We supply hospital and teaching laboratories, which label, load, stain and file microscope slides by the thousand. We need a single-use slide of our own with a place to write at one end.

1. Volume is 20 million a year. Aim for no more than 3 US cents each before packing.
2. It must fit stage holders, printers and scanners made for slides of nominal length 75 to 76.2 mm and width 25 to 26 mm. Length and width may vary by 0.5 mm either way. Total thickness, label included, must stay within 1.0 to 1.2 mm.
3. It must enter our tightest racks: slots 1.5 mm wide, with 26.3 mm between slot bottoms across the slide or 76.7 mm along it.
4. The label must take pencil and printer ink. Our printer covers 17 mm along the slide, starting 1.5 mm from the end, by 22 mm centred across it. Users must see at once which face is up. Sorting colours may follow, without new tooling.
5. The rest must take a 24 x 50 mm cover glass lying flat, and pass at least 80% of visible light.
6. The plain end must spread a blood film on a second slide at a tilt of 30 to 45°. The film must stay 1 mm inside the long edges.
7. It must bear 3 N at mid-span across staining rods 60 mm apart, and a 3 N stage arm pushing diagonally on a corner.
8. Slide and label must survive water, ethanol and xylene, and −20 to 100 °C.
9. Slides are packed clean, face to face. They must come apart without scratches and must not cut fingers.
10. The maker is a sheet-cutting and grinding shop. Its cuts run straight from edge to edge of a sheet, and it has no labour for hand finishing.

The designer's answer:

**What the racks and holders leave open**

The outline is nearly settled by other people's equipment. Holders accept a nominal 75 to 76.2 by 25 to 26 mm, and I may vary by 0.5 mm. The racks decide which end of that band to use. A nominal 26 mm slide can come out at 26.5 mm and jam in a rack with 26.3 mm between slot bottoms. At 25 mm the widest is 25.5 mm, which leaves 0.8 mm. Lengthwise, 76.2 mm plus 0.5 mm fills the 76.7 mm rack exactly, while 75 mm leaves 1.2 mm at its longest. So the slide is 75 x 25 mm. That also uses about 5% less sheet than 76.2 x 26 mm, which helps the price.

For material I weigh clear plastic against glass. Xylene attacks the cheap clear plastics, polystyrene and acrylic. Plastic is also too limp: 3 N in the middle of a 60 mm span bends a plate of this section by about 1.6 mm at a modulus of 3 GPa, and by 0.07 mm in glass at 70 GPa. Borosilicate glass would work, but nothing in the brief needs its better heat resistance, and it costs more. I take soda-lime float glass.

Float sheet comes within 0.05 mm of its nominal thickness. A 1.0 mm sheet could fall to 0.95 mm and a 1.2 mm sheet could reach 1.25 mm, both outside the band. I choose 1.1 mm, which runs from 1.05 to 1.15 mm and leaves at most 0.05 mm for a label.

The float faces stay as they come. They are already smooth and parallel, and grinding and polishing them would add cost for no gain. With an index of 1.52, each face reflects (0.52/2.52)², or 4.3%, so about 92% of the light gets through before a small loss in the glass.

In bending, 3 N over 60 mm gives 3 x 60/4 = 45 N·mm. The bevelled section has a modulus of about 5.0 mm³, so the stress is 9 MPa, or about 10 MPa in the thinnest sheet. I allow 15 MPa for annealed glass with ground edges.

**A label that adds almost no height**

A paper sticker is the obvious label, but at about 0.1 mm thick it would bring the thickest slide to 1.25 mm, and its adhesive would have to survive xylene. Etching or grinding the end adds no height and takes pencil, but it gives poor contrast, offers no colours and does nothing to keep packed slides apart.

I choose a screen-printed coat of matte white epoxy, filled with titanium dioxide and silica. The silica rubs graphite off a pencil, the pores hold ink, and the pigment gives contrast. A new colour needs only a change of ink on the same screen. Because the coat is matte from above and glossy through the glass, the user can tell which face is up.

The coat is 0.02 mm high, so the thickest slide measures 1.17 mm. It ends 20 mm from the end of the slide. The printer needs 18.5 mm, and the cover glass would be crowded by a patch longer than about 23 mm. The patch fills the whole flat of the upper face there, 19.7 x 24.4 mm less the two corners. A clear margin round it would eat into the 1.2 mm that the printer has to spare at each side.

The patch also spaces the packed slides. The slide's centre of mass lies 17.5 mm beyond the edge of the patch, so when all patches point the same way, each slide tips until its far end touches the one below. That leaves a thin wedge of air over most of the clear area.

**Edges that spread a film and do not chip**

Cut glass has sharp edges, so I bevel both ends and both long sides at 45°, 0.3 mm from each face. An upright land of 0.5 mm remains. A 0.5 mm bevel would leave a land of only 0.1 mm, close to a knife edge. The lower bevel also does the spreading. At a 45° tilt it lies flat on the second slide, and at 30° the slide rests on the line where bevel and lower face meet.

With square corners that line would be 24.4 mm long, and the film would run to 0.3 mm from the edge. Rounded corners would shorten it, but straight cuts cannot make them and grinding them means following a contour. I clip each corner with one upright 45° flat instead. The leg has a window. Below 1.8 mm, the widest slide spreading on the narrowest leaves less than 1 mm of margin. Above about 2.7 mm, the flat cuts into the printer's field on the narrowest slide. I set it at 2.2 mm. Left square, the upper and lower rims of the flats could cut a finger, so I bevel them too, at 45° and 0.2 mm from each face. That takes the leg to 2.5 mm on the face, within the 2.7 mm that the printer's field allows. The end then touches the second slide over at most 20.8 mm, which is 2.1 mm in from each side on equal slides.

The same flats meet the stage arm. Its 3 N lands on a face 3.1 mm wide, square to the push, where a square corner would take it on a sharp edge.

**From sheet to box**

At 20 million a year every step has to be a pass on a line. Sheet is bought in at 1.1 mm, then scored and snapped into rectangles of about 75.4 x 25.4 mm, which leaves 0.2 mm a side to grind. Wet diamond wheels grind the long sides, the ends and their bevels, and then the four corners. A further pass, which adds to the cost, bevels the upper and lower rims of the corner flats. Every bevel is straight and simply runs out into its neighbours, so no wheel has to turn a corner.

The slides are then washed with detergent, rinsed in deionised water and dried in filtered air. Printing comes after that, on clean glass and away from the grinding wheels. The plate is located against stops, printed on the same side of the sheet every time, and baked. I expect about 150 °C for 30 minutes, to be proven on samples. After inspection the slides are stacked with all patches one way and boxed. The sheet and the ink are bought in, and there is nothing to assemble.

**Against the brief**

1. Price: not costed. Stock float sheet, unground faces, the smaller outline and a single print serve it. Before release, the sheet, every grinding pass, the print and the bake must be priced against 3 US cents. Volume: not shown. 20 million a year is about 38 slides a minute round the clock, and the rate of each pass and the size of the oven must be worked out for that.
2. Holders: met, at 75 x 25 mm nominal and 1.05 to 1.17 mm thick over glass and patch.
3. Racks: met, with at least 0.33 mm spare in slot thickness, 0.8 mm across and 1.2 mm along.
4. Label: the printer's field fits inside the patch, and the face shows. How well it takes pencil and ink is to be tested. Colours need only new ink, but each ink needs its own solvent test.
5. Cover glass: met. The flat is 24.4 mm wide at nominal size, but 23.9 mm on a slide 24.5 mm wide, so a centred 24 mm cover overhangs the bevels there by 0.05 mm a side. It still lies flat on the face, and ends 0.25 mm inside each long side. Light: met, at about 90%.
6. Film: to be tested. The worst pairing of widths leaves a 1.6 mm margin with the slides lined up, so the user may be only 0.6 mm off centre there.
7. Loads: bending is met at about 10 MPa. Chipping under the stage arm is to be tested.
8. Liquids and temperature: the glass bears them. The patch is to be tested, since its resistance rests on the ink and the cure.
9. Packing: cleanliness, clinging and scratching are to be tested, because the far ends still touch and damp can hold slides together. Fingers: to be tested, at the corners as elsewhere. The sides and ends are bevelled, and so are the rims of the corner flats. Square rims would meet the faces at 90°; the 45° bevel leaves edges of 90 + 45 = 135° there, as blunt as those along the sides and ends.
10. Maker: met for the glass, since every cut is straight and no edge is finished by hand. Printing and baking go beyond cutting and grinding, so the maker must have or add a line for them.

One weak spot remains outside the list. Flat on a bench, a 1.1 mm edge is too low for a plain two-finger gripper, so automated handling should take slides from a rack.

design.py (build123d, millimetres) builds the pieces and their assembly, and ends with product, the parts list, where each made piece names the folder of its shop programs. Its other words: bodies: what moves as one, the first standing still; order: each copy with the way it comes from, and how far; yearly: how many are made in a year; spec: the ratings, loads, sizes and flows of such a product.

FILE: design.py
from build123d import *


# Plate: the standard slide size (75 to 76.2 x 25 to 26 x 1 to 1.2), for stage holders and slide slots
LENGTH = 75
WIDTH = 25
THICKNESS = 1.1  # float sheet, which comes within 0.05
CLIP = 2.2  # leg of each 45 degree corner flat
BEVEL = 0.3  # 45 degrees along sides and ends, from both faces
RIM = 0.2  # 45 degrees along the upper and lower rims of the corner flats

# Writing patch: a raised, porous, screen-printed coat that takes pencil and ink, and holds stacked slides apart.
# It is matte from above and glossy through the glass, which tells the face that is up.
PATCH_INK = "matte opaque white epoxy, filled with titanium dioxide and silica"
PATCH_LENGTH = 20  # from the end of the plate
PATCH_HEIGHT = 0.02
PATCH_EDGE = PATCH_LENGTH - LENGTH / 2

# Handling: forces in N, travels in mm
WEIGHT = 0.05
PENCIL = 3
LIFT = 30
SPREAD = 35
STROKE = 15  # of the pencil, along the middle of the patch
PATCH_GRIP = [PATCH_EDGE - PATCH_LENGTH / 2, 0, THICKNESS + PATCH_HEIGHT]
STROKE_START = [PATCH_GRIP[0] - STROKE / 2, *PATCH_GRIP[1:]]
EDGE_GRIP = [PATCH_EDGE, -WIDTH / 2, THICKNESS / 2]


def make_slide():
    with BuildPart() as slide:
        with BuildSketch():
            Rectangle(LENGTH, WIDTH)
        extrude(amount=THICKNESS)
        chamfer(slide.edges().filter_by(Plane.XY), BEVEL)

        # The corner flats are upright, and the bevels run out into them.
        with BuildSketch():
            outline = Rectangle(LENGTH, WIDTH)
            chamfer(outline.vertices(), CLIP)
        extrude(amount=THICKNESS, mode=Mode.INTERSECT)

        # The rims of the corner flats are the eight shortest level edges.
        chamfer(slide.edges().filter_by(Plane.XY).sort_by(SortBy.LENGTH)[:8], RIM)

        # The patch covers one end of the upper face, up to the bevels.
        # It is a coat of filled epoxy, drawn in one solid with the glass
        upper_face = slide.faces().sort_by(Axis.Z)[-1]
        patch = split(upper_face, Plane.YZ.offset(PATCH_EDGE), keep=Keep.BOTTOM, mode=Mode.PRIVATE)
        extrude(patch.face(), amount=PATCH_HEIGHT)
    return slide.part


if __name__ == "__main__":
    assembly = Compound(children=[
        Location((0, 0, 0)) * make_slide(),  # Slide-1
    ])

product = {
    "name": "Microscope slide with writing patch and clipped corners",
    "yearly": 20_000_000,  # an estimate
    "pieces": {"Slide": {"folder": "slide", "material": "soda-lime glass", "finish": "clear",
                         "coat": {"of": PATCH_INK, "face": "+Z", "x": [BEVEL - LENGTH / 2, PATCH_EDGE], "thick": PATCH_HEIGHT}}},
    "bodies": {"slide": ["Slide-1"]},
    "order": [{"put": ["Slide-1"]}],
    "spec": {
        "size": [LENGTH, WIDTH, THICKNESS + PATCH_HEIGHT],
        "grams": 5.1,
        "mates": [["Slide-1", "slide"]],
        "wetted": ["Slide-1"],
        "meets": ["water", "ethanol", "xylene"],
        "range_c": [-20, 100],  # an estimate for the patch; the glass bears more
        "loads": [{"on": "Slide-1", "newtons": PENCIL, "way": [0, 0, -1], "at": PATCH_GRIP}],
        "acts": [
            {"act": "thin pick", "mate": "slide box", "from": 0, "to": LIFT, "grip": "Slide-1", "at": PATCH_GRIP,
             "by": ["weight", "damp between the faces of the stack"],
             "curve": [[0, 0], [1, 0.5], [WIDTH, WEIGHT], [LIFT, WEIGHT]], "source": "estimated"},
            # The slide is held still on the bench, and only the pencil moves.
            {"act": "write the label", "mate": "pencil", "from": 0, "to": STROKE, "hold": "Slide-1", "at": STROKE_START,
             "by": ["pencil rubbing on the patch"], "curve": [[0, 0], [1, 0.9], [STROKE, 0.9]], "source": "estimated"},
            {"act": "lift", "mate": "bench", "from": 0, "to": LIFT, "grip": "Slide-1", "at": EDGE_GRIP,
             "by": ["weight"], "curve": [[0, 0], [1, WEIGHT], [LIFT, WEIGHT]], "source": "worked"},
            {"act": "spread a film", "mate": "second slide", "from": 0, "to": SPREAD, "grip": "Slide-1", "at": EDGE_GRIP,
             "by": ["end bevel rubbing on wet glass"],
             "curve": [[0, 0], [1, 0.3], [3, 0.2], [SPREAD, 0.2]], "source": "estimated"},
            {"act": "draw from the staining rack", "mate": "slide slot", "from": 0, "to": LENGTH, "grip": "Slide-1",
             "at": PATCH_GRIP, "by": ["weight"], "curve": [[0, 0], [1, WEIGHT], [LENGTH, WEIGHT]], "source": "worked"},
            {"act": "mount on the stage", "mate": "stage holder", "from": 0, "to": WIDTH, "grip": "Slide-1", "at": PATCH_GRIP,
             "by": ["rubbing on the stage", "the stage's sprung arm on a corner flat"],
             "curve": [[0, 0], [1, 0.02], [WIDTH - CLIP, 0.02], [WIDTH, 1]], "source": "estimated"},
        ],
    },
}
